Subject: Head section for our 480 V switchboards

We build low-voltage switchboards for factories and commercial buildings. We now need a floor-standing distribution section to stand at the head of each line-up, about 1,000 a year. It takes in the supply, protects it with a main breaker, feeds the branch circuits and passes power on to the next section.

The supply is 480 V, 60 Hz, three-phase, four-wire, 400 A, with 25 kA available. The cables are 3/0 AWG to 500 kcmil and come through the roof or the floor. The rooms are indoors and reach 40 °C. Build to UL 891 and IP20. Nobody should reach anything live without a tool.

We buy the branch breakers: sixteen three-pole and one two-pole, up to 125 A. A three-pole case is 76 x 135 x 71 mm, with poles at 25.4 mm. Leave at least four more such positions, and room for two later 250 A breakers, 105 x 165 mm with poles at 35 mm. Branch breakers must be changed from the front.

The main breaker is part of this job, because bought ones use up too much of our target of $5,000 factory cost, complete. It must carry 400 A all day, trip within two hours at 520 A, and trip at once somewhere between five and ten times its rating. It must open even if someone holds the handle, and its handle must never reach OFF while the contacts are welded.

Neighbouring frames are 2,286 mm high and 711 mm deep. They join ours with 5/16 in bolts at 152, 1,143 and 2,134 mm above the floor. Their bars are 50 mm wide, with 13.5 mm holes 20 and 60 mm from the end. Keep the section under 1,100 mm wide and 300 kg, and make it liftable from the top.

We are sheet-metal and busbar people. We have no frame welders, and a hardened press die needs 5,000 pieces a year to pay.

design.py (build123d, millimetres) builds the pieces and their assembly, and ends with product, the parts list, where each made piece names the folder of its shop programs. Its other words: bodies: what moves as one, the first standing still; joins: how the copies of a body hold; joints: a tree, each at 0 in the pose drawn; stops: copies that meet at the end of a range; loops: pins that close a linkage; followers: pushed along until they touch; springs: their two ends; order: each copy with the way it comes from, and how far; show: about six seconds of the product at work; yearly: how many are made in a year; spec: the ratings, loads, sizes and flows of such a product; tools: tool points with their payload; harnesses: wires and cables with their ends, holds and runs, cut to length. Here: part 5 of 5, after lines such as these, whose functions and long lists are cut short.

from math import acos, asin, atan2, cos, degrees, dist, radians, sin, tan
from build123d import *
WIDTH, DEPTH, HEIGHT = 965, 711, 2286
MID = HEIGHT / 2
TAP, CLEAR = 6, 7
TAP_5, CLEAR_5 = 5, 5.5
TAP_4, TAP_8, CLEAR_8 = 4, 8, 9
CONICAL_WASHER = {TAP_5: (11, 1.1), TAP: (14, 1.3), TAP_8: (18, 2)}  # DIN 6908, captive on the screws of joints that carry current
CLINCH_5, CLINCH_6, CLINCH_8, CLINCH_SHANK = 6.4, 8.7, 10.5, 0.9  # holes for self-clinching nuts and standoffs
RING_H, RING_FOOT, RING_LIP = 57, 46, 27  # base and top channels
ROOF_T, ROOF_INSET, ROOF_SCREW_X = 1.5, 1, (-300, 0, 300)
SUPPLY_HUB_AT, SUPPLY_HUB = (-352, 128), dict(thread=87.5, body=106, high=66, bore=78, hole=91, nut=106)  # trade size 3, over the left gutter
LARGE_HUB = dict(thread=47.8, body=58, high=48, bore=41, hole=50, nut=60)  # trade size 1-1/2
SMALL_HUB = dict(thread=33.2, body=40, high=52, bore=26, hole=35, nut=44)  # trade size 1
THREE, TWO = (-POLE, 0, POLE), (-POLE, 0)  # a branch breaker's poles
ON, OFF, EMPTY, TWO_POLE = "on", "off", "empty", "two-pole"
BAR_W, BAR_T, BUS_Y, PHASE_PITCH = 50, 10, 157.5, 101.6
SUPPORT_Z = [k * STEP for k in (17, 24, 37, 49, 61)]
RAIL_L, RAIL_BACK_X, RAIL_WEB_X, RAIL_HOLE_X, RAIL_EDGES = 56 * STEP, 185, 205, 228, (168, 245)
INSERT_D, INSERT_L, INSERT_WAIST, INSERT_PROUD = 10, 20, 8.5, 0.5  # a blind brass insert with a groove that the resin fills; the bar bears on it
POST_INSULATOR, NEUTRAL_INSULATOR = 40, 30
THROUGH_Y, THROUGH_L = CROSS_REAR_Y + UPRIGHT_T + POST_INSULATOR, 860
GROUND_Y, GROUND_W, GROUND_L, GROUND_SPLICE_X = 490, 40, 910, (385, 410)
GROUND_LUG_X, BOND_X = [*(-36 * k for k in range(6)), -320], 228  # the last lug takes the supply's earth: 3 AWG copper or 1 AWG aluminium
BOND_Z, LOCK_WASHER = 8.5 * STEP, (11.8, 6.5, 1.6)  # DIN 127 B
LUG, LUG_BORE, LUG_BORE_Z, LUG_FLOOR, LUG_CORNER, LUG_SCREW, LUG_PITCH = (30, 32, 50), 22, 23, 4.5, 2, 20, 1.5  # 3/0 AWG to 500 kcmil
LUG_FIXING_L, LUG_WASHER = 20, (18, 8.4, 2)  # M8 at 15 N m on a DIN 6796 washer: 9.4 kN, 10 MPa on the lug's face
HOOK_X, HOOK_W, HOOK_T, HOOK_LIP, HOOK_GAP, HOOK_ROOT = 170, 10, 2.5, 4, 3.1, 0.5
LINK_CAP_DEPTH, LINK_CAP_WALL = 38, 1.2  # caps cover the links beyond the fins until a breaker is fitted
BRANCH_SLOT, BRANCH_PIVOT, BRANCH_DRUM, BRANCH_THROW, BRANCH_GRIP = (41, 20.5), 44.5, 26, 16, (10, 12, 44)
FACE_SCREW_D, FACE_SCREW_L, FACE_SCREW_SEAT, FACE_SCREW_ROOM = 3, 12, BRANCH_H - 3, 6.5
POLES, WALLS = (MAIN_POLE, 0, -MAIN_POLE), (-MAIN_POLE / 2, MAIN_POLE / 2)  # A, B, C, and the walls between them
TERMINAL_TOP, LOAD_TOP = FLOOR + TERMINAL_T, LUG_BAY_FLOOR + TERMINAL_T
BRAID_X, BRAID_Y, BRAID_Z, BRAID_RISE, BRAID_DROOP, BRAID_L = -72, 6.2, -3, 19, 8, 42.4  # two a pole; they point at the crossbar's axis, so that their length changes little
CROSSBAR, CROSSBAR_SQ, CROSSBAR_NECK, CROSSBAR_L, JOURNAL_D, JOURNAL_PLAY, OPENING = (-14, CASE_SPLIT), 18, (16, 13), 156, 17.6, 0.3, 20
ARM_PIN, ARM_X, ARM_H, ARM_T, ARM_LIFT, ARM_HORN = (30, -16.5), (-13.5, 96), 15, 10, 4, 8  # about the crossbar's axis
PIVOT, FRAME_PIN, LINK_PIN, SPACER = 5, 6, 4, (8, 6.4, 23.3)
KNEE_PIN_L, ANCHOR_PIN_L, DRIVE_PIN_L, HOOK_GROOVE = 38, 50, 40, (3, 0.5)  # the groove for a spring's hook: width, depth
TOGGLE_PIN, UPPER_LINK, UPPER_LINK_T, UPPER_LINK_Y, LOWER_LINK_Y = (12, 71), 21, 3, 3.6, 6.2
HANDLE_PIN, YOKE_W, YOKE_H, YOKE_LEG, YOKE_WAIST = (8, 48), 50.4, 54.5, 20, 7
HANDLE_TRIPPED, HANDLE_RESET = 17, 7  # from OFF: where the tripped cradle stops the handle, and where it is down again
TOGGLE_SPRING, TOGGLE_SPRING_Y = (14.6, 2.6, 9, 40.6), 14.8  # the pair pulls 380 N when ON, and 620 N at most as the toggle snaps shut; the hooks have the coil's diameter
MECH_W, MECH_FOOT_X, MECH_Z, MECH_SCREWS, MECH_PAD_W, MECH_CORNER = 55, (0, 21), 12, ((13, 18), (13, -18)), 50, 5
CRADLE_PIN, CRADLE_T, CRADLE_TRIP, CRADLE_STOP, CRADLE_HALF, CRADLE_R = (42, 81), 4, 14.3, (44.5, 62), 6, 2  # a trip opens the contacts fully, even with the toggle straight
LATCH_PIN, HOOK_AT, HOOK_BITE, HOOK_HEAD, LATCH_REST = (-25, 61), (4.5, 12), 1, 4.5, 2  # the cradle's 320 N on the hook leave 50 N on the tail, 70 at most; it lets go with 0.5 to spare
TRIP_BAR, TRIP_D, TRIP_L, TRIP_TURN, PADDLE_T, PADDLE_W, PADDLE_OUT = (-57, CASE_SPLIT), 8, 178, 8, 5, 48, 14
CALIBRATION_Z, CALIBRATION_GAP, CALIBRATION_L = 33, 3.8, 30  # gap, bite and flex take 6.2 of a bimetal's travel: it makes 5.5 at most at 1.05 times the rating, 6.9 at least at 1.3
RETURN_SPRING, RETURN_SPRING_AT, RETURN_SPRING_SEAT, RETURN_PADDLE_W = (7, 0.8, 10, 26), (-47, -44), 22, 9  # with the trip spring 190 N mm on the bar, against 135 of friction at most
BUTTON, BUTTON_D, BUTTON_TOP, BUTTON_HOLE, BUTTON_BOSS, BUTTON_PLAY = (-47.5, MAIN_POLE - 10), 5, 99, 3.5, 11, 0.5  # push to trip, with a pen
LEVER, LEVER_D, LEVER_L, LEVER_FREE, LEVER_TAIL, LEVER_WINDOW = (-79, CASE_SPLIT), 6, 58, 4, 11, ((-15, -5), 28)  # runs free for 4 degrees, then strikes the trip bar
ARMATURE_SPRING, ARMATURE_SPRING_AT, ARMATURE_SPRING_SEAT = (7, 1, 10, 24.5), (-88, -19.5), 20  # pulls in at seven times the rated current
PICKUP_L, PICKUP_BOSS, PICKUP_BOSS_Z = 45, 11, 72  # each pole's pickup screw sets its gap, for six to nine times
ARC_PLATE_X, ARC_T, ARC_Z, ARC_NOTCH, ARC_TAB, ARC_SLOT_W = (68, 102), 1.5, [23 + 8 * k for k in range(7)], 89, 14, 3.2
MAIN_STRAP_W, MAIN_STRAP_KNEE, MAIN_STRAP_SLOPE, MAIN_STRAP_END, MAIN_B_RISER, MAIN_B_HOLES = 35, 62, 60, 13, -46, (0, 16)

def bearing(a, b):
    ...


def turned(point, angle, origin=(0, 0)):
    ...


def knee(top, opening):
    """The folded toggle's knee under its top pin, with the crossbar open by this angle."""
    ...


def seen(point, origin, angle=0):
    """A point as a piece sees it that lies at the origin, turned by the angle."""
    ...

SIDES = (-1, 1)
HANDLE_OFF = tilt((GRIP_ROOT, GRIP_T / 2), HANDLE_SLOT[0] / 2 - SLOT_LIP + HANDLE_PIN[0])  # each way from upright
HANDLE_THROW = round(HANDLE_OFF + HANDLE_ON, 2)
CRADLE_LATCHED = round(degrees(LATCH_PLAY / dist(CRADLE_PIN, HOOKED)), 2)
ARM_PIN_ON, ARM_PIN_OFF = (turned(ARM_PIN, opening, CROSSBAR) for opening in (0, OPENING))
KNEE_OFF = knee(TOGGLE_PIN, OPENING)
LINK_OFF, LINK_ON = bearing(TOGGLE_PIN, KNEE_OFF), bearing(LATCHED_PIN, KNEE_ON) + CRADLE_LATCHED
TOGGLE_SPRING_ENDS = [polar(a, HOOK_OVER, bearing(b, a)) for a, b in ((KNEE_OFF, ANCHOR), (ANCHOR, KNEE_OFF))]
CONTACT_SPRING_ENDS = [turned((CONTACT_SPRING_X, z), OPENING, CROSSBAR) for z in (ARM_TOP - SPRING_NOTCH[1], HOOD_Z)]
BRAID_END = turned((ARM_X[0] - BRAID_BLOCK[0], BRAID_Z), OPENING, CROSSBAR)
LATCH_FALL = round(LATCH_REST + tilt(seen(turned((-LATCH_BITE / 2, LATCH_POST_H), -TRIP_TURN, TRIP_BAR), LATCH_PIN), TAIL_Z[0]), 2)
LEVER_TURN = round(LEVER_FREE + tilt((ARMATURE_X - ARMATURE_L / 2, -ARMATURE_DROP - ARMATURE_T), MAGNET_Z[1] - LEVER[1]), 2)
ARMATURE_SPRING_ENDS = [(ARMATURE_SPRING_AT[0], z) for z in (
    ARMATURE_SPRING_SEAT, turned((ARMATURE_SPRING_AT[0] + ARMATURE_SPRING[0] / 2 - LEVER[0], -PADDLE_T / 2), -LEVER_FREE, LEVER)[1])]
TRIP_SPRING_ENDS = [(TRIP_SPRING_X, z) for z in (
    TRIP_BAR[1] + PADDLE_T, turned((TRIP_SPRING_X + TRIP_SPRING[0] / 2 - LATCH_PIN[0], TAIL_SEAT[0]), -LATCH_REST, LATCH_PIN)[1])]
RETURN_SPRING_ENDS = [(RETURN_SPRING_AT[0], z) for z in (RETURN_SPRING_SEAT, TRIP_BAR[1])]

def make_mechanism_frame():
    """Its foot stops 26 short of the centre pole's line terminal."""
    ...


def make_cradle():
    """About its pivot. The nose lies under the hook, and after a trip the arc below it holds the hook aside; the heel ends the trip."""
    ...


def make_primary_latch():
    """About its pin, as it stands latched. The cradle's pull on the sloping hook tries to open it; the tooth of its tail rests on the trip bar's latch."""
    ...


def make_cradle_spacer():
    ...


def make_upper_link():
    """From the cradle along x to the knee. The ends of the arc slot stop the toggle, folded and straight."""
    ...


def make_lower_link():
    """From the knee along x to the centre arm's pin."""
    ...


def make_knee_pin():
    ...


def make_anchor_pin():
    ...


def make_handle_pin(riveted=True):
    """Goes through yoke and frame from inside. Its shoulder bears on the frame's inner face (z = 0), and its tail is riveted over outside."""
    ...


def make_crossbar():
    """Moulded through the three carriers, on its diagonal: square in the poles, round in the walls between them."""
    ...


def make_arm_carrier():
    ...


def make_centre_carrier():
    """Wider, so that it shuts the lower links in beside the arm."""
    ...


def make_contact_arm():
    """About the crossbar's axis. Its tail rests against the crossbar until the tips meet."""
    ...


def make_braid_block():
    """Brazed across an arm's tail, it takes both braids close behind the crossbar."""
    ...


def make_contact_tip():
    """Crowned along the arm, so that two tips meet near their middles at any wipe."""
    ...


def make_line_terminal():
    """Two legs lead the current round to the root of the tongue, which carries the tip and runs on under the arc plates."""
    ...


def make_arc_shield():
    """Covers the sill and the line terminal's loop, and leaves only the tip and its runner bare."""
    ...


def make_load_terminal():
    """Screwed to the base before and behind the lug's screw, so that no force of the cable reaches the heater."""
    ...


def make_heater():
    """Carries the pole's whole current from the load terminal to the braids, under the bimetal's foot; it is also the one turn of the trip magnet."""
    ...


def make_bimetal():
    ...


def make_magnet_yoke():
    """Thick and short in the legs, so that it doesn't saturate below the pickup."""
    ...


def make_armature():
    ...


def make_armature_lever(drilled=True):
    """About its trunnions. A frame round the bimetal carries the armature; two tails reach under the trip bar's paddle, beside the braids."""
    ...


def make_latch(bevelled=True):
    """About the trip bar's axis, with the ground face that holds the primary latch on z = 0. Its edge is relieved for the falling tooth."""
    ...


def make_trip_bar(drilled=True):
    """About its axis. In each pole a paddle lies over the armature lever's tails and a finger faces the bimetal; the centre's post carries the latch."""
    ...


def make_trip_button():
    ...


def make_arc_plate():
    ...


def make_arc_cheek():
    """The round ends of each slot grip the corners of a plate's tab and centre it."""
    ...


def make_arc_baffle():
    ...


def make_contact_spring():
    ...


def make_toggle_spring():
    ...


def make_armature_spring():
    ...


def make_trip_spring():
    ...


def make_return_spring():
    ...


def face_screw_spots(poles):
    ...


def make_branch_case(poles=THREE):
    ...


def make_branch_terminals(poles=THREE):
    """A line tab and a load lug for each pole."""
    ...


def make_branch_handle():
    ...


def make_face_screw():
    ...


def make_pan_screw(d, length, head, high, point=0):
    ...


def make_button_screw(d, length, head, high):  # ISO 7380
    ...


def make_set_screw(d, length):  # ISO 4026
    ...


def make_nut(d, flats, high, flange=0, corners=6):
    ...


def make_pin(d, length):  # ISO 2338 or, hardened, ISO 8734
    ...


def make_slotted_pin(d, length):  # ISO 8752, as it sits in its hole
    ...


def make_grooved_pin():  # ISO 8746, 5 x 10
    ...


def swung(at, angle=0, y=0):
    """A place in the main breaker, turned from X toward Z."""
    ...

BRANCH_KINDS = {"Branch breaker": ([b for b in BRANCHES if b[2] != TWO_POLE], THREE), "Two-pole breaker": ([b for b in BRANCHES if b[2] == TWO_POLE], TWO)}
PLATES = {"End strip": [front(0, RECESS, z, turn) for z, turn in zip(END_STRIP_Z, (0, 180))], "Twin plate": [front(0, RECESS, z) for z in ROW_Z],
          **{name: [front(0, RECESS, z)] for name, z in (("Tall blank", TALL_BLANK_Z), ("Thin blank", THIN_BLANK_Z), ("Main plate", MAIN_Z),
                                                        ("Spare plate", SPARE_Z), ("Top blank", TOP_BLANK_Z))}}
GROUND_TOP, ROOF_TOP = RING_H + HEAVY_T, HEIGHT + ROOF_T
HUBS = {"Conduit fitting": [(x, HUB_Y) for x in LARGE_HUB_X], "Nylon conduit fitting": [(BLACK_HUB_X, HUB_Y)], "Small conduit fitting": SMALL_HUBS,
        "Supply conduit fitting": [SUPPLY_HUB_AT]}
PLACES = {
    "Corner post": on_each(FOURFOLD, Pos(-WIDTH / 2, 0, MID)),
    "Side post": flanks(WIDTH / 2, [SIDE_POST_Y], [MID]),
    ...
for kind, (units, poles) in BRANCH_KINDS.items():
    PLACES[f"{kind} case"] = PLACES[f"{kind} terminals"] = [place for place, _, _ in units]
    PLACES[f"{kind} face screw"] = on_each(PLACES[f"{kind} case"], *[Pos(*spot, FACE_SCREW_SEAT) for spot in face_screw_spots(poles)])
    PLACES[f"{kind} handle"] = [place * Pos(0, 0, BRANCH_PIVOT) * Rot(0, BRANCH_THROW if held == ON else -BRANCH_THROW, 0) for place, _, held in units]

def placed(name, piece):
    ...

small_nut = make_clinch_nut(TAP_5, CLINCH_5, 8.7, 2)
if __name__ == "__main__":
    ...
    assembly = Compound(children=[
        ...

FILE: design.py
        *placed("Handle pin", make_handle_pin()),  # Handle pin
        *placed("Anchor pin", make_anchor_pin()),  # Anchor pin
        *placed("Mechanism frame", make_mechanism_frame()),  # Mechanism frame
        *placed("Frame nut", small_nut),  # Frame nut
        *placed("Frame screw", make_button_screw(5, 12, 9.5, 2.75)),  # Frame screw
        *placed("Cradle", make_cradle()),  # Cradle
        *placed("Cradle spacer", make_cradle_spacer()),  # Cradle spacer
        *placed("Cradle pin", make_pin(FRAME_PIN, MECH_W)),  # Cradle pin
        *placed("Cradle stop pin", make_pin(FRAME_PIN, MECH_W)),  # Cradle stop pin
        *placed("Primary latch", make_primary_latch()),  # Primary latch
        *placed("Latch pin", make_pin(FRAME_PIN, MECH_W)),  # Latch pin
        *placed("Toggle stop pin", make_slotted_pin(LINK_PIN, 10)),  # Toggle stop pin
        *placed("Upper link", make_upper_link()),  # Upper link
        *placed("Toggle pin", make_pin(5, 10)),  # Toggle pin
        *placed("Lower link", make_lower_link()),  # Lower link
        *placed("Knee pin", make_knee_pin()),  # Knee pin
        *placed("Toggle spring", make_toggle_spring()),  # Toggle spring
        *placed("Crossbar", make_crossbar()),  # Crossbar
        *placed("Arm carrier", make_arm_carrier()),  # Arm carrier
        *placed("Centre carrier", make_centre_carrier()),  # Centre carrier
        *placed("Spring guide", make_grooved_pin()),  # Spring guide
        *placed("Contact arm", make_contact_arm()),  # Contact arm
        *placed("Braid block", make_braid_block()),  # Braid block
        *placed("Arm pin", make_pin(PIVOT, 16)),  # Arm pin
        *placed("Drive pin", make_pin(PIVOT, DRIVE_PIN_L)),  # Drive pin
        *placed("Contact spring", make_contact_spring()),  # Contact spring
        *placed("Contact tip", make_contact_tip()),  # Contact tip
        *placed("Line terminal", make_line_terminal()),  # Line terminal
        *placed("Arc shield", make_arc_shield()),  # Arc shield
        *placed("Load terminal", make_load_terminal()),  # Load terminal
        *placed("Heater", make_heater()),  # Heater
        *placed("Base screw", make_button_screw(5, 10, 9.5, 2.75)),  # Base screw
        *placed("Bimetal", make_bimetal()),  # Bimetal
        *placed("Magnet yoke", make_magnet_yoke()),  # Magnet yoke
        *placed("Trip bar", make_trip_bar()),  # Trip bar
        *placed("Trip button", make_trip_button()),  # Trip button
        *placed("Armature lever", make_armature_lever()),  # Armature lever
        *placed("Armature", make_armature()),  # Armature
        *placed("Armature screw", make_pan_screw(2.9, 13, 5.5, 2.4, 2.3)),  # Armature screw
        *placed("Armature spring", make_armature_spring()),  # Armature spring
        *placed("Pickup screw", make_pan_screw(5, PICKUP_L, 9.5, 3.7)),  # Pickup screw
        *placed("Latch", make_latch()),  # Latch
        *placed("Trip bar screw", make_pan_screw(2.9, 9.5, 5.5, 2.4, 2.3)),  # Trip bar screw
        *placed("Calibration screw", make_set_screw(4, CALIBRATION_L)),  # Calibration screw
        *placed("Calibration nut", make_nut(4, 7, 3.2)),  # Calibration nut
        *placed("Trip spring", make_trip_spring()),  # Trip spring
        *placed("Return spring", make_return_spring()),  # Return spring
        *placed("Arc plate", make_arc_plate()),  # Arc plate
        *placed("Arc cheek", make_arc_cheek()),  # Arc cheek
        *placed("Arc baffle", make_arc_baffle()),  # Arc baffle
        *placed("Branch breaker case", make_branch_case(THREE)),  # Branch breaker case
        *placed("Branch breaker terminals", make_branch_terminals(THREE)),  # Branch breaker terminals
        *placed("Branch breaker face screw", make_face_screw()),  # Branch breaker face screw
        *placed("Branch breaker handle", make_branch_handle()),  # Branch breaker handle
        *placed("Two-pole breaker case", make_branch_case(TWO)),  # Two-pole breaker case
        *placed("Two-pole breaker terminals", make_branch_terminals(TWO)),  # Two-pole breaker terminals
        *placed("Two-pole breaker face screw", make_face_screw()),  # Two-pole breaker face screw
        *placed("Two-pole breaker handle", make_branch_handle()),  # Two-pole breaker handle
    ])


# ---------------------------------------------------------------- The product

def copies(*names, where=lambda place: True):
    return [f"{name}-{k}" for name in names for k, place in enumerate(PLACES[name], 1) if where(place.position)]


def some(name, *numbers):
    return [f"{name}-{k}" for k in numbers]


def place_of(copy):
    name, _, number = copy.rpartition("-")
    return PLACES[name][int(number) - 1]


def nearest(copy, *names):
    return min(copies(*names), key=lambda other: (place_of(other).position - place_of(copy).position).length)


def xyz(vector):
    return [round(v, 3) for v in vector]


def in_main(at, y=0):
    return xyz(swung(at, 0, y).position)


def main_way(angle):
    """A direction in the main breaker, from X toward Z."""
    return xyz(Plane(swung((0, 0), angle)).x_dir)


def made(material, finish, *names, **more):
    return {name: {"folder": name.lower().replace(" ", "_").replace("-", "_"), "material": material, "finish": finish, **more} for name in names}


def bought(what, *names, **more):
    return {name: {"bought": what, **more} for name in names}


def thread(male, d, pitch, z0, z1, at=(0, 0)):
    return {"male": male, "d": d, "pitch": pitch, "from": [*at, z0], "to": [*at, z1]}


def flange_bolt(length, *names, finish="zinc steel"):
    return bought(f"hex flange bolt M6 x {length}, class 8.8, zinc plated, DIN 6921", *names, material="steel, class 8.8", finish=finish,
                  threads=[thread(True, TAP, 1, -2, -length)])


def patch_screw(length, name):
    return bought(f"button head screw M5 x {length} with locking patch, zinc plated, ISO 7380, DIN 267-28", name, material="steel", finish="zinc steel",
                  threads=[thread(True, TAP_5, 0.8, 0, -length)])


def conical_washer_screw(d, pitch, length, *names, head="hex"):
    return bought(f"{head} screw M{d} x {length} with captive conical spring washer, class 8.8, zinc plated, DIN 6900-5", *names, material="steel, class 8.8",
                  finish="zinc steel", threads=[thread(True, d, pitch, -pitch, CONICAL_WASHER[d][1] - length)])


def nylon_screw(d, pitch, length, name):
    return bought(f"nylon pan head screw M{d} x {length}, DIN 34812", name, material="PA6", finish="white plastic", threads=[thread(True, d, pitch, 0, -length)])


def clinch_nut(d, pitch, high, *names):
    return bought(f"self-clinching nut M{d}, PEM S-M{d}-1", *names, material="steel", finish="zinc steel", threads=[thread(False, d, pitch, high, -CLINCH_SHANK)])


def insulator(name, size, d, pitch, grams):
    return bought(f"busbar insulator {size} high M{d}", name, material="BMC with brass inserts", finish="red plastic", grams=grams,
                  threads=[thread(False, d, pitch, size, 0.65 * size), thread(False, d, pitch, 0, 0.35 * size)])


def breaker_unit(kind, what, grams):
    tapped = [thread(False, FACE_SCREW_D, 0.5, FACE_SCREW_SEAT, FACE_SCREW_SEAT - FACE_SCREW_L - 2, spot) for spot in face_screw_spots(BRANCH_KINDS[kind][1])]
    return {**bought(what, f"{kind} case", material="BMC", finish="#e6dfc8 plastic", grams=0.87 * grams, threads=tapped),
            **bought(what, f"{kind} terminals", material="tinned copper", finish="tin", grams=0.11 * grams),
            **bought(what, f"{kind} handle", material="BMC", finish="black plastic", grams=0.02 * grams),
            **bought(what, f"{kind} face screw", material="steel", finish="brass", threads=[thread(True, FACE_SCREW_D, 0.5, 0, -FACE_SCREW_L)])}


GREY = "#a3a9b1 paint"  # light grey powder
YOKE = ("Handle yoke", "Mirrored handle yoke")
pieces = {
    **made("steel DC01", GREY, "Corner post", "Side post", "Front channel", "Side channel", "Vent panel", "Gutter cover", "Narrow side cover",
           "Wide side cover", "Rear cover", "Roof", *PLATES, "Spare window cover", "Main window cover", "Dead-front rail"),
    **made("steel DC01", "black paint", "Window blank"),
    **made("galvanised steel DX51D", "zinc steel", "Gusset", "Cross channel", "Z-rail", "Rail standoff", "Barrier support", "Spare bracket",
           "Main bracket", "Bus upright"),
    **made("PC V0", "black plastic", "Filler", "Barrier", "Spare barrier"),
    **made("PA6 V0", "black plastic", "Slot plug"),
    **made("GPO-3 laminate", "#8f2a22 plastic", "Phase barrier"),
    **made("pultruded GRP", "#8f2a22 plastic", "Arc duct", "Trip button"),
    **made("phenolic laminate", "#ead9b0 plastic", "Circuit tag", "Name plate"),
    **made("phenolic laminate", "#f2cf1d plastic", "Short tag"),
    **made("phenolic laminate", "black plastic", "Feeder tag", "Line-up plate"),
    **made("BMC", "#8f2a22 plastic", "Bus support", "Trip bar", "Armature lever"),
    **made("BMC", "#a9a9ab plastic", "Main cover"),
    **made("BMC", "black plastic", "Main base", "Main handle", "Crossbar"),
    **made("aluminium 6101-T6", "tin", "Phase bar A", "Phase bar B", "Phase bar C", "Neutral bar", "Outer through bar", "Centre through bar", "Neutral through bar"),
    **made("aluminium 6061-T6", "tin", "Cable lug", "Branch lug", "Terminal bar"),
    **made("copper ETP", "tin", "Bus connector", "Outer strap", "Centre strap", "Branch connector", "Main strap A", "Main strap B", "Main strap C",
           "Spare outer strap", "Spare centre strap", "Spare connector", "Ground bar"),
    **made("copper ETP", "silver", "Line terminal", "Load terminal", "Contact arm", "Braid block"),
    **made("silver contact AgSnO2", "silver", "Contact tip"),
    **made("manganin copper alloy", "copper", "Heater"),
    **made("electrical steel M800-65A", "steel", "Magnet yoke"),
    **made("steel DC01", "zinc steel", *YOKE, "Arm carrier", "Centre carrier", "Armature", "Arc plate"),
    **made("stainless steel 304", "steel", "Mechanism frame"),  # not magnetic: with its pins it rings phase B
    **made("brass C360", "brass", "Cradle spacer"),
    **made("steel C45", "blackened steel", "Cradle", "Upper link", "Lower link", "Primary latch", "Latch", "Knee pin", "Anchor pin"),
    **made("cold-heading steel C10C", "blackened steel", "Handle pin", set=True),
    **made("mild steel S235", "zinc steel", "Lug nut"),
    **made("bimetal strip steel", "steel", "Bimetal"),  # manganese-copper-nickel and Invar, with a copper layer between that carries the heat up
    **made("vulcanised fibre", "#7a4a3a plastic", "Arc cheek", "Arc baffle", "Arc shield", "Back sheet"),
    **made("spring steel", "steel", "Contact spring", "Toggle spring", "Trip spring", "Return spring", "Armature spring"),
    **breaker_unit("Branch breaker", "moulded-case circuit breaker, bolt-on, 3-pole, 125 A frame, 480 V 25 kA", 1250),
    **breaker_unit("Two-pole breaker", "moulded-case circuit breaker, bolt-on, 2-pole, 125 A frame, 480 V 25 kA", 850),
    **insulator("Bus insulator", POST_INSULATOR, 8, 1.25, 79),
    **insulator("Neutral insulator", NEUTRAL_INSULATOR, 6, 1, 33),
    **bought("conduit connector 1-1/2 in", "Conduit fitting", material="zinc", finish="zinc steel", threads=[thread(True, LARGE_HUB["thread"], 2.2, 0, -14)]),
    **bought("nylon conduit connector 1-1/2 in", "Nylon conduit fitting", material="PA6", finish="black plastic", threads=[thread(True, LARGE_HUB["thread"], 2.2, 0, -14)]),
    **bought("conduit connector 1 in", "Small conduit fitting", material="zinc", finish="zinc steel", threads=[thread(True, SMALL_HUB["thread"], 2.2, 0, -14)]),
    **bought("conduit lock nut 1-1/2 in", "Conduit nut", material="steel", finish="zinc steel", threads=[thread(False, LARGE_HUB["thread"], 2.2, 0, 4)]),
    **bought("conduit lock nut 1 in", "Small conduit nut", material="steel", finish="zinc steel", threads=[thread(False, SMALL_HUB["thread"], 2.2, 0, 4)]),
    **bought("conduit connector 3 in", "Supply conduit fitting", material="zinc", finish="zinc steel", threads=[thread(True, SUPPLY_HUB["thread"], 3.2, 0, -14)]),
    **bought("conduit lock nut 3 in", "Supply conduit nut", material="steel", finish="zinc steel", threads=[thread(False, SUPPLY_HUB["thread"], 3.2, 0, 8)]),
    **flange_bolt(12, "Gusset screw", "Post screw", "Cross channel screw", "Z-rail screw", "Dead-front screw", "Bracket screw", "Plate screw",
                  "Upright screw", "Ground bar screw", "Vent screw"),
    **flange_bolt(25, "Support screw"),
    **flange_bolt(12, "Cover screw", finish="blackened steel"),
    **conical_washer_screw(6, 1, 16, "Strap screw", "Spare connector screw", "Branch lug screw"),
    **conical_washer_screw(6, 1, 30, "Terminal bar screw"),
    **conical_washer_screw(8, 1.25, 20, "Main terminal screw"),
    **conical_washer_screw(5, 0.8, 16, "Main mounting screw", head="pan head"),
    **conical_washer_screw(5, 0.8, 10, "Line tab screw", head="pan head"),
    **conical_washer_screw(5, 0.8, 12, "Branch connector screw", head="pan head"),
    **patch_screw(10, "Base screw"),
    **patch_screw(12, "Frame screw"),
    **nylon_screw(4, 0.7, 12, "Duct screw"),
    **nylon_screw(5, 0.8, PICKUP_L, "Pickup screw"),
    **clinch_nut(8, 1.25, 5.5, "Main strap nut"),
    **clinch_nut(10, 1.5, 7.5, "Lifting nut"),
    **bought("self-clinching nut M5 for stainless sheet, PEM SP-M5-1", "Frame nut", material="stainless steel", finish="steel",
             threads=[thread(False, TAP_5, 0.8, 2, -CLINCH_SHANK)]),
    **bought(f"low head socket cap screw M8 x {LUG_FIXING_L}, class 8.8, zinc plated, DIN 7984", "Lug fixing screw", material="steel, class 8.8",
             finish="zinc steel", threads=[thread(True, TAP_8, 1.25, -2.5, -LUG_FIXING_L)]),
    **bought(f"socket set screw M{LUG_SCREW} x {LUG_PITCH} x 20, flat point, zinc plated, DIN 913", "Lug set screw", material="steel", finish="zinc steel",
             threads=[thread(True, LUG_SCREW, LUG_PITCH, 0, -20)]),
    **bought("insulating end cap for 25 x 6 busbar, 38 deep, flame-retardant soft PVC, 600 V", "Link cap", material="PVC", finish="black plastic"),
    **bought("large or penny washer M6, 20 x 1.5, yellow zinc steel", "Vent washer", material="steel", finish="brass"),
    **bought("spring lock washer M6, DIN 127 B, 6.1 x 11.8 x 1.6", "Earth lock washer", material="zinc steel", finish="zinc steel"),
    **bought("conical spring washer DIN 6796 M8", "Lug washer", material="spring steel", finish="zinc steel"),
    **bought("conical spring washer DIN 6796 M10", "Connector washer", material="spring steel", finish="zinc steel"),
    **bought("conical spring washer DIN 6796 M12", "Tap washer", material="spring steel", finish="zinc steel"),
    **bought("moulded-in insert M6 x 20, blind, knurled, DIN 16903", "Support insert", material="brass", finish="brass", threads=[thread(False, TAP, 1, 0, 2 - INSERT_L)]),
    **bought("slotted spring pin ISO 8752 4 x 10, heavy duty, 11.24 kN", "Toggle stop pin", material="spring steel", finish="blackened steel", flexible=True),
    **bought(f"hardened dowel pin {FRAME_PIN} x {MECH_W}, ISO 8734 A", "Cradle pin", "Cradle stop pin", "Latch pin", material="hardened steel 100Cr6", finish="steel"),
    **bought(f"hardened dowel pin {PIVOT} x {DRIVE_PIN_L}, ISO 8734 A", "Drive pin", material="hardened steel 100Cr6", finish="steel"),
    **bought("grooved pin 5 x 10, round head, steel, ISO 8746", "Spring guide", material="mild steel", finish="zinc steel"),
    **bought("ISO7045 M5x10", "Window cover screw", finish="blackened steel"),
    **bought("STUD M4x10", "Window blank stud", finish=GREY),  # pressed in flush before the plate is coated
    **{name: {"bought": what} for name, what in {
        "Barrier screw": "ISO7045 M5x10", "Filler screw": "TAPPING 3.5x9.5", "Handle screw": "TAPPING 3.5x13", "Case screw": "TAPPING 4.2x25",
        "Trip bar screw": "TAPPING 2.9x9.5", "Armature screw": "TAPPING 2.9x13", "Bar screw": "ISO4762 M6x25", "Lifting bolt": "ISO4017 M10x20",
        "Neutral foot bolt": "ISO4017 M6x10", "Neutral bar bolt": "ISO4017 M6x20", "Insulator foot bolt": "ISO4017 M8x16",
        "Through bar bolt": "ISO4017 M8x20", "Connector bolt": "ISO4017 M10x35", "Connector nut": "ISO4032 M10", "Tap bolt": "ISO4017 M12x35", "Tap nut": "ISO4032 M12",
        "Branch lug set screw": "ISO4026 M8x16", "Window cover nut": "CLINCH M5", "Window blank nut": "ISO10511 M4",
        "Calibration screw": f"ISO4026 M4x{CALIBRATION_L}", "Calibration nut": "ISO4032 M4",
        "Toggle pin": "ISO2338 5x10", "Main bracket nut": "CLINCH M5", "Spare barrier screw": "ISO7045 M5x10",
        "Post standoff": "STANDOFF M6x22", "End strip standoff": "STANDOFF M6x21", "Terminal bar set screw": "ISO4026 M6x12",
        "Z-rail nut": "CLINCH M6", "Dead-front nut": "CLINCH M6", "Earth screw": "ISO4017 M6x12", "Roof screw": "ISO4017 M6x10", "Arm pin": "ISO2338 5x16"}.items()},
}

# What moves. Seen from above, +z turns a main breaker part toward the line end.
TOWARD_LINE, TOWARD_LOAD = [0, 0, 1], [0, 0, -1]
TOGGLE_TURN = round(LINK_ON - LINK_OFF, 1)
BUTTON_TRAVEL = round(BUTTON_PLAY + (BUTTON[0] - BUTTON_D / 2 - TRIP_BAR[0]) * tan(radians(TRIP_TURN)) - PADDLE_T / 2 * (1 / cos(radians(TRIP_TURN)) - 1), 2)
LATCHED, RELEASED = {"primary latch": LATCH_REST, "cradle": CRADLE_LATCHED}, {"trip bar": TRIP_TURN}


def unlatched(cradle):
    """The cradle raised by this angle, and the toggle folded under it with the contacts open."""
    pin = turned(seen(TOGGLE_PIN, CRADLE_PIN), -cradle, CRADLE_PIN)
    return {"cradle": cradle, "toggle": round(bearing(pin, knee(pin, OPENING)) - LINK_OFF + cradle, 1)}


def hinge(name, on, moves, at, axis, limits, **more):
    return {"name": name, "type": "hinge", "on": on, "moves": moves, "at": at, "axis": axis, **({"range": limits} if limits else {}), **more}


def stop(joint, at, *between):
    return {"joint": joint, "at": at, "between": list(between)}


bodies = {
    "frame": ["Corner post-1"],
    "main handle": copies("Main handle", *YOKE, "Handle screw", "Anchor pin"),
    "cradle": copies("Cradle", "Toggle stop pin"),
    "upper links": copies("Upper link", "Toggle pin"),
    "lower links": copies("Lower link", "Knee pin"),
    "crossbar": copies("Crossbar", "Arm carrier", "Centre carrier", "Arm pin", "Drive pin", "Spring guide"),
    "primary latch": copies("Primary latch"),
    "trip bar": copies("Trip bar", "Latch", "Trip bar screw", "Calibration screw", "Calibration nut"),
    "trip button": copies("Trip button"),
}
# The toggle springs hold the handle at either end and drive toggle, cradle and primary latch; bimetals, armatures and the button turn the trip bar.
joints = [
    hinge("main handle", "frame", "main handle", in_main(HANDLE_PIN), TOWARD_LINE, [0, HANDLE_THROW]),
    hinge("trip bar", "frame", "trip bar", in_main(TRIP_BAR), TOWARD_LINE, [0, TRIP_TURN]),
    {"name": "trip button", "type": "slide", "on": "frame", "moves": "trip button", "at": in_main((BUTTON[0], BUTTON_TOP), BUTTON[1]), "axis": main_way(-90),
     "range": [0, BUTTON_TRAVEL], "after": RELEASED},
    hinge("primary latch", "frame", "primary latch", in_main(LATCH_PIN), TOWARD_LOAD, [0, LATCH_FALL], after=RELEASED),
    hinge("cradle", "frame", "cradle", in_main(CRADLE_PIN), TOWARD_LINE, [0, CRADLE_TRIP],
          after={"main handle": HANDLE_THROW, **RELEASED, "primary latch": LATCH_FALL, "crossbar": 0}),
    hinge("toggle", "cradle", "upper links", in_main(TOGGLE_PIN), TOWARD_LOAD, [0, TOGGLE_TURN], after={"main handle": HANDLE_THROW, **LATCHED}),
    hinge("knee", "upper links", "lower links", in_main(KNEE_OFF), TOWARD_LINE, None),
    hinge("crossbar", "frame", "crossbar", in_main(CROSSBAR), TOWARD_LINE, None),
]
stops = [
    stop("main handle", 0, "Main handle-1", "Main cover-1"), stop("main handle", HANDLE_THROW, "Main handle-1", "Main cover-1"),
    stop("trip bar", 0, "Trip bar-1", "Main cover-1"), stop("trip bar", TRIP_TURN, "Trip bar-1", "Main base-1"),
    stop("trip button", 0, "Trip button-1", "Main cover-1"), stop("trip button", BUTTON_TRAVEL, "Trip button-1", "Trip bar-1"),
    stop("primary latch", 0, "Primary latch-1", "Cradle-1"), stop("primary latch", LATCH_FALL, "Primary latch-1", "Latch-1"),
    stop("cradle", CRADLE_TRIP, "Cradle-1", "Cradle stop pin-1"),
    stop("toggle", 0, "Upper link-1", "Toggle stop pin-1"), stop("toggle", TOGGLE_TURN, "Upper link-1", "Toggle stop pin-1"),
]
springs = [{"copy": "Trip spring-1", "from": ["trip bar", in_main(TRIP_SPRING_ENDS[0])], "to": ["primary latch", in_main(TRIP_SPRING_ENDS[1])]}]
springs += [{"copy": "Return spring-1", "from": ["frame", in_main(RETURN_SPRING_ENDS[0], RETURN_SPRING_AT[1])],
             "to": ["trip bar", in_main(RETURN_SPRING_ENDS[1], RETURN_SPRING_AT[1])]}]
springs += [{"copy": f"Toggle spring-{k}", "from": ["lower links", in_main(TOGGLE_SPRING_ENDS[0], s * TOGGLE_SPRING_Y)],
             "to": ["main handle", in_main(TOGGLE_SPRING_ENDS[1], s * TOGGLE_SPRING_Y)]} for k, s in enumerate(SIDES, 1)]
joins = [[pin, host, "press"] for pins, hosts in (
    (("Cradle pin", "Cradle stop pin", "Latch pin", "Frame nut"), "Mechanism frame"), (("Toggle stop pin",), "Cradle"), (("Toggle pin",), "Upper link"),
    (("Knee pin",), "Lower link"), *[(("Anchor pin",), side) for side in YOKE]) for pin in copies(*pins) for host in copies(hosts)]
joins += [[pin, "Mechanism frame-1", "stake"] for pin in copies("Handle pin")]
CARRIERS, ARM_PINS = ["Arm carrier-1", "Centre carrier-1", "Arm carrier-2"], ["Arm pin-1", "Drive pin-1", "Arm pin-2"]
joins += [["Crossbar-1", insert, "overmould"] for insert in CARRIERS]
joins += [[tag, nearest(tag, *PLATES), "glue"] for tag in copies("Circuit tag", "Feeder tag", "Short tag", "Name plate")]
joins += [["Line-up plate-1", "Gutter cover-2", "glue"], ["Back sheet-1", "Main base-1", "glue"]]
joins += [[plug, nearest(plug, "Corner post", "Side post"), "snap"] for plug in copies("Slot plug")]
SPARE_LINKS = ["Spare connector-2", "Spare centre strap-1", "Spare connector-1"]
joins += [[cap, link, "press"] for cap, link in zip(copies("Link cap"), [*SPARE_LINKS, *SPARE_LINKS[::-1]])]
CLINCHED = {fastener: nearest(fastener, *hosts) for name, *hosts in (
    ("Post standoff", "Corner post", "Side post"), ("End strip standoff", "End strip"), ("Z-rail nut", "Z-rail"), ("Dead-front nut", "Dead-front rail"),
    ("Main bracket nut", "Main bracket"), ("Main strap nut", "Main strap A", "Main strap B", "Main strap C"),
    ("Window cover nut", "Spare plate", "Main plate"), ("Window blank stud", "Spare plate"), ("Lifting nut", "Side channel"))
    for fastener in copies(name)}
# These and the frame nuts are self-clinching: the metal that flows into their undercuts holds them, not the fit
joins += [[fastener, host, "press"] for fastener, host in CLINCHED.items()]
joins += [[f"Bus support-{k // 3 + 1}", insert, "overmould"] for k, insert in enumerate(copies("Support insert"))]
followers = []


def chute_plates(k):
    return some("Arc plate", *range(len(ARC_Z) * (k - 1) + 1, len(ARC_Z) * k + 1))


for k, (phase, y) in enumerate(zip("ABC", POLES), 1):
    arm, moving_tip, fixed_tip = f"arm {phase}", f"Contact tip-{k}", f"Contact tip-{k + 3}"
    bodies[arm] = [f"Contact arm-{k}", f"Braid block-{k}", moving_tip]
    joints.append(hinge(arm, "crossbar", arm, in_main(ARM_PIN_OFF, y), TOWARD_LOAD, [0, ARM_LIFT]))
    stops.append(stop(arm, 0, f"Contact arm-{k}", "Crossbar-1"))
    followers.append({"joint": arm, "between": [moving_tip, fixed_tip], "toward": -1})
    springs.append({"copy": f"Contact spring-{k}", "from": [arm, in_main(CONTACT_SPRING_ENDS[0], y)], "to": ["crossbar", in_main(CONTACT_SPRING_ENDS[1], y)]})
    armature, spring_y = f"armature {phase}", y + ARMATURE_SPRING_AT[1]
    bodies[armature] = [f"Armature lever-{k}", f"Armature-{k}", *some("Armature screw", 2 * k - 1, 2 * k)]
    joints.append(hinge(armature, "frame", armature, in_main(LEVER, y), TOWARD_LOAD, [0, LEVER_TURN], after=RELEASED))
    stops += [stop(armature, 0, f"Armature lever-{k}", f"Pickup screw-{k}"), stop(armature, LEVER_TURN, f"Armature-{k}", f"Magnet yoke-{k}")]
    springs.append({"copy": f"Armature spring-{k}", "from": ["frame", in_main(ARMATURE_SPRING_ENDS[0], spring_y)], "to": [armature, in_main(ARMATURE_SPRING_ENDS[1], spring_y)]})
    # Tips, braid blocks, heaters and the bimetals' feet are silver-brazed between electrodes, not soft-soldered
    joins += [[moving_tip, f"Contact arm-{k}", "solder"], [fixed_tip, f"Line terminal-{k}", "solder"], [f"Heater-{k}", f"Load terminal-{k}", "solder"],
              [f"Bimetal-{k}", f"Heater-{k}", "solder"], [f"Braid block-{k}", f"Contact arm-{k}", "solder"], [f"Arc shield-{k}", f"Line terminal-{k}", "glue"],
              [ARM_PINS[k - 1], CARRIERS[k - 1], "press"], [f"Spring guide-{k}", CARRIERS[k - 1], "press"]]
    # The tabs' grip in the fibre holds a chute only on the bench; in the case, the bay's walls shut it in
    joins += [[leaf, cheek, "press"] for leaf in chute_plates(k) for cheek in some("Arc cheek", 2 * k - 1, 2 * k)]

switched_on, switched_off = {}, {}
for kind, (units, _) in BRANCH_KINDS.items():
    for k, (place, s, held) in enumerate(units, 1):
        name, lever, case = f"{kind.lower()} {k}", f"{kind} handle-{k}", f"{kind} case-{k}"
        limits = [-2 * BRANCH_THROW, 0] if held == ON else [0, 2 * BRANCH_THROW]
        switched_off[name], switched_on[name] = limits
        bodies[name] = [lever]
        joints.append(hinge(name, "frame", name, xyz(place_of(lever).position), [0, 0, -s], limits, holds_by=[lever, case]))
        stops += [stop(name, at, lever, case) for at in limits]

# The order of assembly
FROM_FRONT, FROM_REAR, FROM_ABOVE, FROM_BELOW = [0, -1, 0], [0, 1, 0], [0, 0, 1], [0, 0, -1]
REACH = 320  # from the interior to clear of the frame


def put(names, way=None, travel=REACH):
    return {"put": names, **({"from": way, "travel": travel} if way else {})}


def group(name, *steps):
    return {"group": name, "steps": list(steps)}


def axis_of(copy):
    return xyz(Plane(place_of(copy)).z_dir)


def driven(names, travel=45):
    """Steps that bring each copy in along its own axis."""
    ways = {}
    for name in names:
        ways.setdefault(tuple(axis_of(name)), []).append(name)
    return [put(batch, list(way), travel) for way, batch in ways.items()]


def hooked(names, slide):
    """Laid on from the front, then slid toward the middle."""
    return {"put": names, "path": [[slide if place_of(names[0]).position.X > 0 else -slide, 0, 0], [0, -120, 0]]}


def clinched(host):
    """Its nuts or standoffs are pressed in on the bench."""
    fasteners = [fastener for fastener in CLINCHED if CLINCHED[fastener] == host]
    if host.startswith("Main strap"):
        steps = [{"put": fasteners, "path": [[0, 10, 0], [0, 0, MAIN_STRAP_W]]}]
    elif host.startswith("Side channel"):
        steps = [{"put": fasteners, "path": [[0, 0, -10], xyz(Plane(place_of(host)).y_dir * RING_H)]}]
    else:
        steps = driven(fasteners, 25)
    return group(f"clinched {host}", put([host]), *steps)


def low(point):
    return point.Z < MID


def high(point):
    return point.Z > MID


def gusset_steps(level):
    return [*driven(copies("Gusset", where=level)), *driven(copies("Gusset screw", where=level))]


def main_path(names, *moves):
    """A step in the main breaker by straight moves, each a length and an angle, from the place outward."""
    return {"put": names, "path": [[round(length * v, 2) for v in main_way(angle)] for length, angle in moves]}


def lug_steps(*numbers):
    return [step for name in ("Cable lug", "Lug washer", "Lug fixing screw", "Lug set screw") for step in driven(some(name, *numbers), 70)]

def breaker_copies(kind, k):
    screws = len(face_screw_spots(BRANCH_KINDS[kind][1]))
    return [f"{kind} {part}-{k}" for part in ("case", "terminals", "handle")] + some(f"{kind} face screw", *range(screws * (k - 1) + 1, screws * k + 1))


EACH_POLE = (1, 2, 3)
UNDER_ARMS, BEHIND_ARMS, HANDLE_UP = main_way(OPENING - 90), main_way(OPENING + 180), main_way(HANDLE_OFF + 90)
# Hook, nose, tooth, the mechanism's pins and the trip bar's journals get a synthetic MoS2 grease for -40 to 150 C as they go in.
# Latch and calibration screws are set under a test cover with windows, the pickup screws last, and all are sealed
main_breaker_steps = [
    *[group(f"moving contact {k}", put([f"Contact arm-{k}"]), *driven([f"Contact tip-{k}"]), put([f"Braid block-{k}"], BEHIND_ARMS, 20)) for k in EACH_POLE],
    # Each pole's conductor is brazed and its braids are welded in a bench jig, before it meets any plastic
    *[group(f"conductor {k}", put([f"Load terminal-{k}"]), put([f"Heater-{k}"], main_way(0), 20), *driven([f"Bimetal-{k}"]),
            put([f"@moving contact {k}"], FROM_FRONT, 80)) for k in EACH_POLE],
    group("crossbar", put(CARRIERS), put(copies("Crossbar"), FROM_ABOVE, CROSSBAR_L), *driven(copies("Spring guide"))),  # moulded through them, not slid in
    group("mechanism frame", put(copies("Mechanism frame")), *driven(copies("Frame nut"), 80)),
    *[group(f"fixed contact {k}", put([f"Line terminal-{k}"]), *driven([f"Contact tip-{k + 3}"])) for k in EACH_POLE],
    *[group(f"arc chute {k}", put([f"Arc cheek-{2 * k - 1}"]), put([*chute_plates(k), f"Arc baffle-{k}"], FROM_ABOVE, 20), put([f"Arc cheek-{2 * k}"], FROM_ABOVE, 20)) for k in EACH_POLE],
    group("cradle", put(copies("Cradle")), put(copies("Toggle stop pin"), FROM_ABOVE, 20), put(["Upper link-1"], FROM_BELOW, 20),
          put(["Upper link-2"], FROM_ABOVE, 20), put(copies("Toggle pin"), FROM_ABOVE, 20)),
    group("handle", put(copies("Mirrored handle yoke")), put(copies("Anchor pin"), FROM_ABOVE, 60), put(copies("Handle yoke"), FROM_ABOVE, 30),
          put(copies("Main handle"), HANDLE_UP, 60), *driven(copies("Handle screw"), 60), put(copies("Toggle spring"), FROM_REAR, 80)),
    group("trip bar", put(copies("Trip bar")), *driven(copies("Latch")), *driven(copies("Trip bar screw", "Calibration screw")), *driven(copies("Calibration nut"))),
    *[group(f"armature {k}", put([f"Armature lever-{k}"]), *driven([f"Armature-{k}"]), *driven(some("Armature screw", 2 * k - 1, 2 * k))) for k in EACH_POLE],
    group("main cover", put(copies("Main cover")), put(copies("Trip button"), FROM_REAR, 90)),
    group("mechanism", put(["@crossbar"]), put(copies("Contact spring"), UNDER_ARMS, 60), *[put([f"@conductor {k}"], UNDER_ARMS, 60) for k in EACH_POLE],
          put(copies("Lower link"), main_way(OPENING + 90), 60), put(ARM_PINS, FROM_ABOVE, 32), put(["@cradle"], FROM_FRONT, 80), put(copies("Knee pin"), FROM_ABOVE, 32),
          main_path(["@handle"], (14, HANDLE_OFF + 90), (11, HANDLE_OFF), (80, 90)), main_path(["@mechanism frame"], (34, 0), (100, -90)),
          *[{"put": [f"Handle pin-{k}"], "path": [[0, 0, -8 * s], [60, 0, 0]]} for k, s in enumerate(SIDES, 1)],
          put(some("Cradle spacer", 1, 2), main_way(0), 50), put(copies("Cradle pin", "Cradle stop pin"), FROM_ABOVE, 110)),
    group("main breaker", put(copies("Main base")), put(copies("Magnet yoke", "Lug nut"), FROM_FRONT, 60), *[put([f"@fixed contact {k}"], FROM_FRONT, 60) for k in EACH_POLE],
          put(copies("Arc shield"), FROM_FRONT, 60), put(["@mechanism"], FROM_FRONT, 60), *driven(copies("Base screw", "Frame screw")), *lug_steps(*EACH_POLE),
          put(copies("Armature spring", "Return spring"), FROM_FRONT, 80), *[put([f"@armature {k}"], FROM_FRONT, 80) for k in EACH_POLE],
          main_path(["@trip bar"], (4.5, 90), (2, 180), (1.5, 90), (2.6, 180), (80, 90)),
          {"put": copies("Primary latch"), "path": [[0, 0, -13], [-12, 3, 0], [0, 0, -20], [0, -60, 0]]},
          *[{"put": [f"Cradle spacer-{k}"], "path": [[-12, 0, 0], [0, 0, 30 * s], [0, -60, 0]]} for k, s in enumerate(SIDES, 3)],
          put(copies("Latch pin"), FROM_ABOVE, 130), {"put": copies("Trip spring"), "path": [[0, 0, -13], [0, -60, 0]]},
          *[put([f"@arc chute {k}"], FROM_FRONT, 140) for k in EACH_POLE], put(copies("Phase barrier"), FROM_FRONT, 80),
          put(["@main cover"], FROM_FRONT, 130), *driven(copies("Case screw", "Pickup screw"), 90), put(copies("Back sheet"), FROM_REAR, 40)),
]
order = [
    *[clinched(host) for host in sorted(set(CLINCHED.values()))],
    put(copies("Front channel", "Side channel", where=low)), *gusset_steps(low),
    *[put([f"@clinched {post}"], FROM_ABOVE, 80) for post in copies("Corner post")],
    *[put([f"@clinched {post}"], axis_of(post), 45) for post in copies("Side post")], *driven(copies("Post screw", where=low)),
    *[put([name], FROM_ABOVE, HEIGHT) for name in copies("Cross channel")], *driven(copies("Cross channel screw")),
    group("top ring", put(copies("Front channel", where=high)), *[put([f"@clinched {side}"], FROM_ABOVE, 80) for side in copies("Side channel", where=high)], *gusset_steps(high)),
    put(["@top ring"], FROM_ABOVE, 100), *driven(copies("Post screw", where=high)),
    # A support is moulded round its inserts, not slid over them
    *[group(f"bus support {k}", put(some("Support insert", 3 * k - 2, 3 * k - 1, 3 * k)), put([f"Bus support-{k}"], FROM_REAR, 30)) for k in range(1, len(SUPPORT_Z) + 1)],
    group("interior", put(["@clinched Z-rail-1"]), *[put([f"@bus support {k}"], FROM_FRONT, 45) for k in range(1, len(SUPPORT_Z) + 1)],
          put(["@clinched Z-rail-2"], [1, 0, 0], 60), *driven(copies("Support screw")),
          *driven(copies("Phase bar A", "Phase bar B", "Phase bar C")), *driven(copies("Bar screw"))),
    put(["@interior"], FROM_FRONT), *driven(copies("Z-rail screw")),
    put(copies("Neutral insulator"), FROM_FRONT), *driven(copies("Neutral foot bolt")), put(copies("Neutral bar"), FROM_FRONT), *driven(copies("Neutral bar bolt")),
    put(copies("Bus upright"), FROM_REAR), *driven(copies("Upright screw")), put(copies("Bus insulator"), FROM_REAR), *driven(copies("Insulator foot bolt")),
    put(copies("Bus connector"), FROM_REAR, DEPTH), *driven(copies("Connector washer")), *driven(copies("Connector bolt")), *driven(copies("Connector nut")),
    {"put": copies("Outer through bar", "Centre through bar", "Neutral through bar"), "path": [[0, 20, 0], [WIDTH, 0, 0]]}, *driven(copies("Through bar bolt")),
    *[{"put": copies(name, where=lambda point: point.Y < THROUGH_Y), "path": [[0, -40, 0], [0, 0, -BAR_W], [0, REACH, 0]]} for name in ("Tap washer", "Tap bolt")],
    *driven(copies("Tap washer", where=lambda point: point.Y > THROUGH_Y)), *driven(copies("Tap nut")),
    {"put": copies("Ground bar"), "path": [[0, 0, 40], [WIDTH, 0, 0]]}, *driven(copies("Ground bar screw", "Earth lock washer")), *driven(copies("Earth screw")),
    *lug_steps(4), *driven(copies("Branch lug", "Terminal bar")),
    *driven(copies("Branch lug screw", "Branch lug set screw", "Terminal bar screw", "Terminal bar set screw")),
    put(copies("Outer strap", "Centre strap", "Spare outer strap", "Spare centre strap"), FROM_FRONT),
    *[put([f"@clinched Main strap {phase}-1"], FROM_FRONT) for phase in "ABC"],
    *driven(copies("Strap screw"), 100),
    put(copies("Barrier support", "Spare bracket", "Rail standoff"), FROM_FRONT), put(["@clinched Main bracket-1"], FROM_FRONT), *driven(copies("Bracket screw")),
    put(copies("Barrier", "Spare barrier"), FROM_FRONT), *driven(copies("Barrier screw", "Spare barrier screw")),
    put(copies("Branch connector", "Spare connector"), FROM_FRONT), *driven(copies("Branch connector screw", "Spare connector screw")),
    *[hooked(copies("Link cap", where=lambda point: s * point.X > 0), LINK_CAP_DEPTH + 2) for s in SIDES],
    *[hooked(breaker_copies(kind, k), HOOK_LIP + 1) for kind, (units, _) in BRANCH_KINDS.items() for k in range(1, len(units) + 1)],
    *driven(copies("Line tab screw"), 100),
    *main_breaker_steps, put(["@main breaker"], FROM_FRONT), *driven(copies("Main terminal screw", "Main mounting screw"), 130),
    main_path(copies("Arc duct"), (15, 0), (REACH, 90)), *driven(copies("Duct screw")),
    *[put([f"@clinched {rail}"], FROM_FRONT) for rail in copies("Dead-front rail")], *driven(copies("Dead-front screw")),
    group("Spare plate", put(["@clinched Spare plate-1"]), *driven(copies("Spare window cover")), *driven(some("Window cover screw", 1, 2)),
          put(copies("Window blank"), FROM_REAR, 25), *driven(copies("Window blank nut"))),
    group("Main plate", put(["@clinched Main plate-1"]), *driven(copies("Main window cover")), *driven(some("Window cover screw", 3, 4))),
    put(["@Spare plate"], FROM_FRONT), put(["@Main plate"], FROM_FRONT),
    *[put([f"@clinched {strip}"], FROM_FRONT) for strip in copies("End strip")],
    put(copies("Twin plate", "Tall blank", "Thin blank", "Top blank"), FROM_FRONT), *driven(copies("Plate screw")),
    *[hooked(copies("Filler", where=lambda point: s * point.X > 0), 4) for s in SIDES], *driven(copies("Filler screw")),
    group("roof", put(copies("Roof")), *driven(copies(*HUBS)), *driven(copies("Conduit nut", "Small conduit nut", "Supply conduit nut"))),
    put(["@roof"], FROM_ABOVE, 60), *driven(copies("Roof screw", "Lifting bolt")),
    *driven(copies("Gutter cover", "Vent panel", "Narrow side cover", "Wide side cover", "Rear cover")),
    *driven(copies("Vent washer")), *driven(copies("Cover screw", "Vent screw", "Slot plug")),
    *driven(copies("Circuit tag", "Feeder tag", "Short tag", "Name plate", "Line-up plate")),
]

# Supply: 480Y/277 V, 60 Hz, 400 A, by the installer's cables to Cable lug-1 to -3 (phases), -4 (neutral) and Branch lug-13 (ground).
# Lug > load terminal > heater > two braids > braid block > contact arm > tips > line terminal > main strap > phase bar; from there
# strap > branch connector > branch breaker (40 to 125 A) > its load lug, and bus connector > through bar > the next section.
# Loads return to the neutral bar's branch lugs and terminal bar. There is no control circuit. Two jumpers bond the Z-rails
# to the ground bar; frame, plates and covers are earthed by their screws, under which the paint is masked.
harnesses = [{
    "name": f"{side} bonding jumper", "after": "Earth screw-4",
    "ends": {"bar": {"on": f"Earth screw-{k}", "by": "ring M6", "at": [s * BOND_X, GROUND_Y, GROUND_TOP], "out": FROM_FRONT, "row": FROM_ABOVE},
             "rail": {"on": f"Earth screw-{k + 2}", "by": "ring M6", "at": [s * RAIL_HOLE_X, BUS_Y, BOND_Z], "out": FROM_BELOW, "row": FROM_FRONT}},
    "runs": [["bar", 430, "rail"]], "wires": [["PE", "bar.1", "rail.1", "25 mm2 green-yellow"]],
} for k, (s, side) in enumerate(zip(SIDES, ("Left", "Right")), 1)]
harnesses += [{
    "name": f"{side} braid {phase}", "after": f"@moving contact {k}",
    "ends": {"terminal": {"on": f"Heater-{k}", "by": "weld", "at": in_main((BRAID_X, LOAD_TOP), y + s * BRAID_Y), "out": main_way(BRAID_RISE)},
             "arm": {"on": f"Braid block-{k}", "by": "weld", "at": in_main(BRAID_END, y + s * BRAID_Y), "out": main_way(OPENING + 180 + BRAID_DROOP)}},
    "runs": [["terminal", BRAID_L, "arm"]], "wires": [[f"L{k}", "terminal.1", "arm.1", "50 mm2 silicone 600 V brown", 200]],
} for k, (phase, y) in enumerate(zip("ABC", POLES), 1) for s, side in zip(SIDES, ("Lower", "Upper"))]

product = {
    "name": "Low-voltage switchboard distribution section",
    "yearly": 1000,
    "pieces": pieces, "bodies": bodies, "joins": joins, "joints": joints, "stops": stops, "springs": springs, "followers": followers,
    "loops": [{"between": ["lower links", "crossbar"], "at": in_main(ARM_PIN_OFF), "axis": TOWARD_LINE}],
    "harnesses": harnesses,
    "order": order,
    "show": [
        {"move": switched_off, "seconds": 0.6},
        {"move": {"main handle": HANDLE_THROW}, "seconds": 0.9}, {"move": {"toggle": TOGGLE_TURN, **LATCHED}, "seconds": 0.2},
        {"move": switched_on, "seconds": 1.2},
        {"move": {"armature B": LEVER_TURN, **RELEASED}, "seconds": 0.2}, {"move": {"primary latch": LATCH_FALL}, "seconds": 0.1},
        {"move": unlatched(CRADLE_TRIP), "seconds": 0.2},
        {"move": {"main handle": HANDLE_TRIPPED, "armature B": 0}, "seconds": 0.4}, {"move": switched_off, "seconds": 1.2},
        {"move": {"main handle": HANDLE_RESET, **unlatched(0)}, "seconds": 0.5},
        {"move": {"main handle": 0, "primary latch": 0}, "seconds": 0.3}, {"move": {"trip bar": 0}, "seconds": 0.2},
    ],
    # It stands by itself; on site it is also anchored through the base channels
    "spec": {
        "size": [WIDTH, DEPTH, HEIGHT + ROOF_T + SUPPLY_HUB["high"]],
        "grams": 260000,
        # The base is open and the fittings empty: IP20 holds on a floor, with the conduits in. 25 kA is the need, missed until the main's arms have a catch
        "volts": 480, "amps": 400, "hz": 60, "ka": 25, "watts_lost": 350, "cooling": "AN", "ip": "IP20",
        "hot": {heater: 115 for heater in copies("Heater")},  # 75 K over a 40 C room, at 400 A
        "work": [{"drive": "toggle", "by": "spring", "out": "crossbar", "travel": OPENING}],
        "mates": [[bar, "bar end 50"] for bar in copies("Outer through bar", "Centre through bar", "Neutral through bar")],
        # With the gutter covers and its plate off, a breaker first slides outward off its hooks
        "swap": {"pull": FROM_FRONT, "grip": "Branch breaker case-1", "release": "line tab screws", "live": False, "tools": True},
    },
}
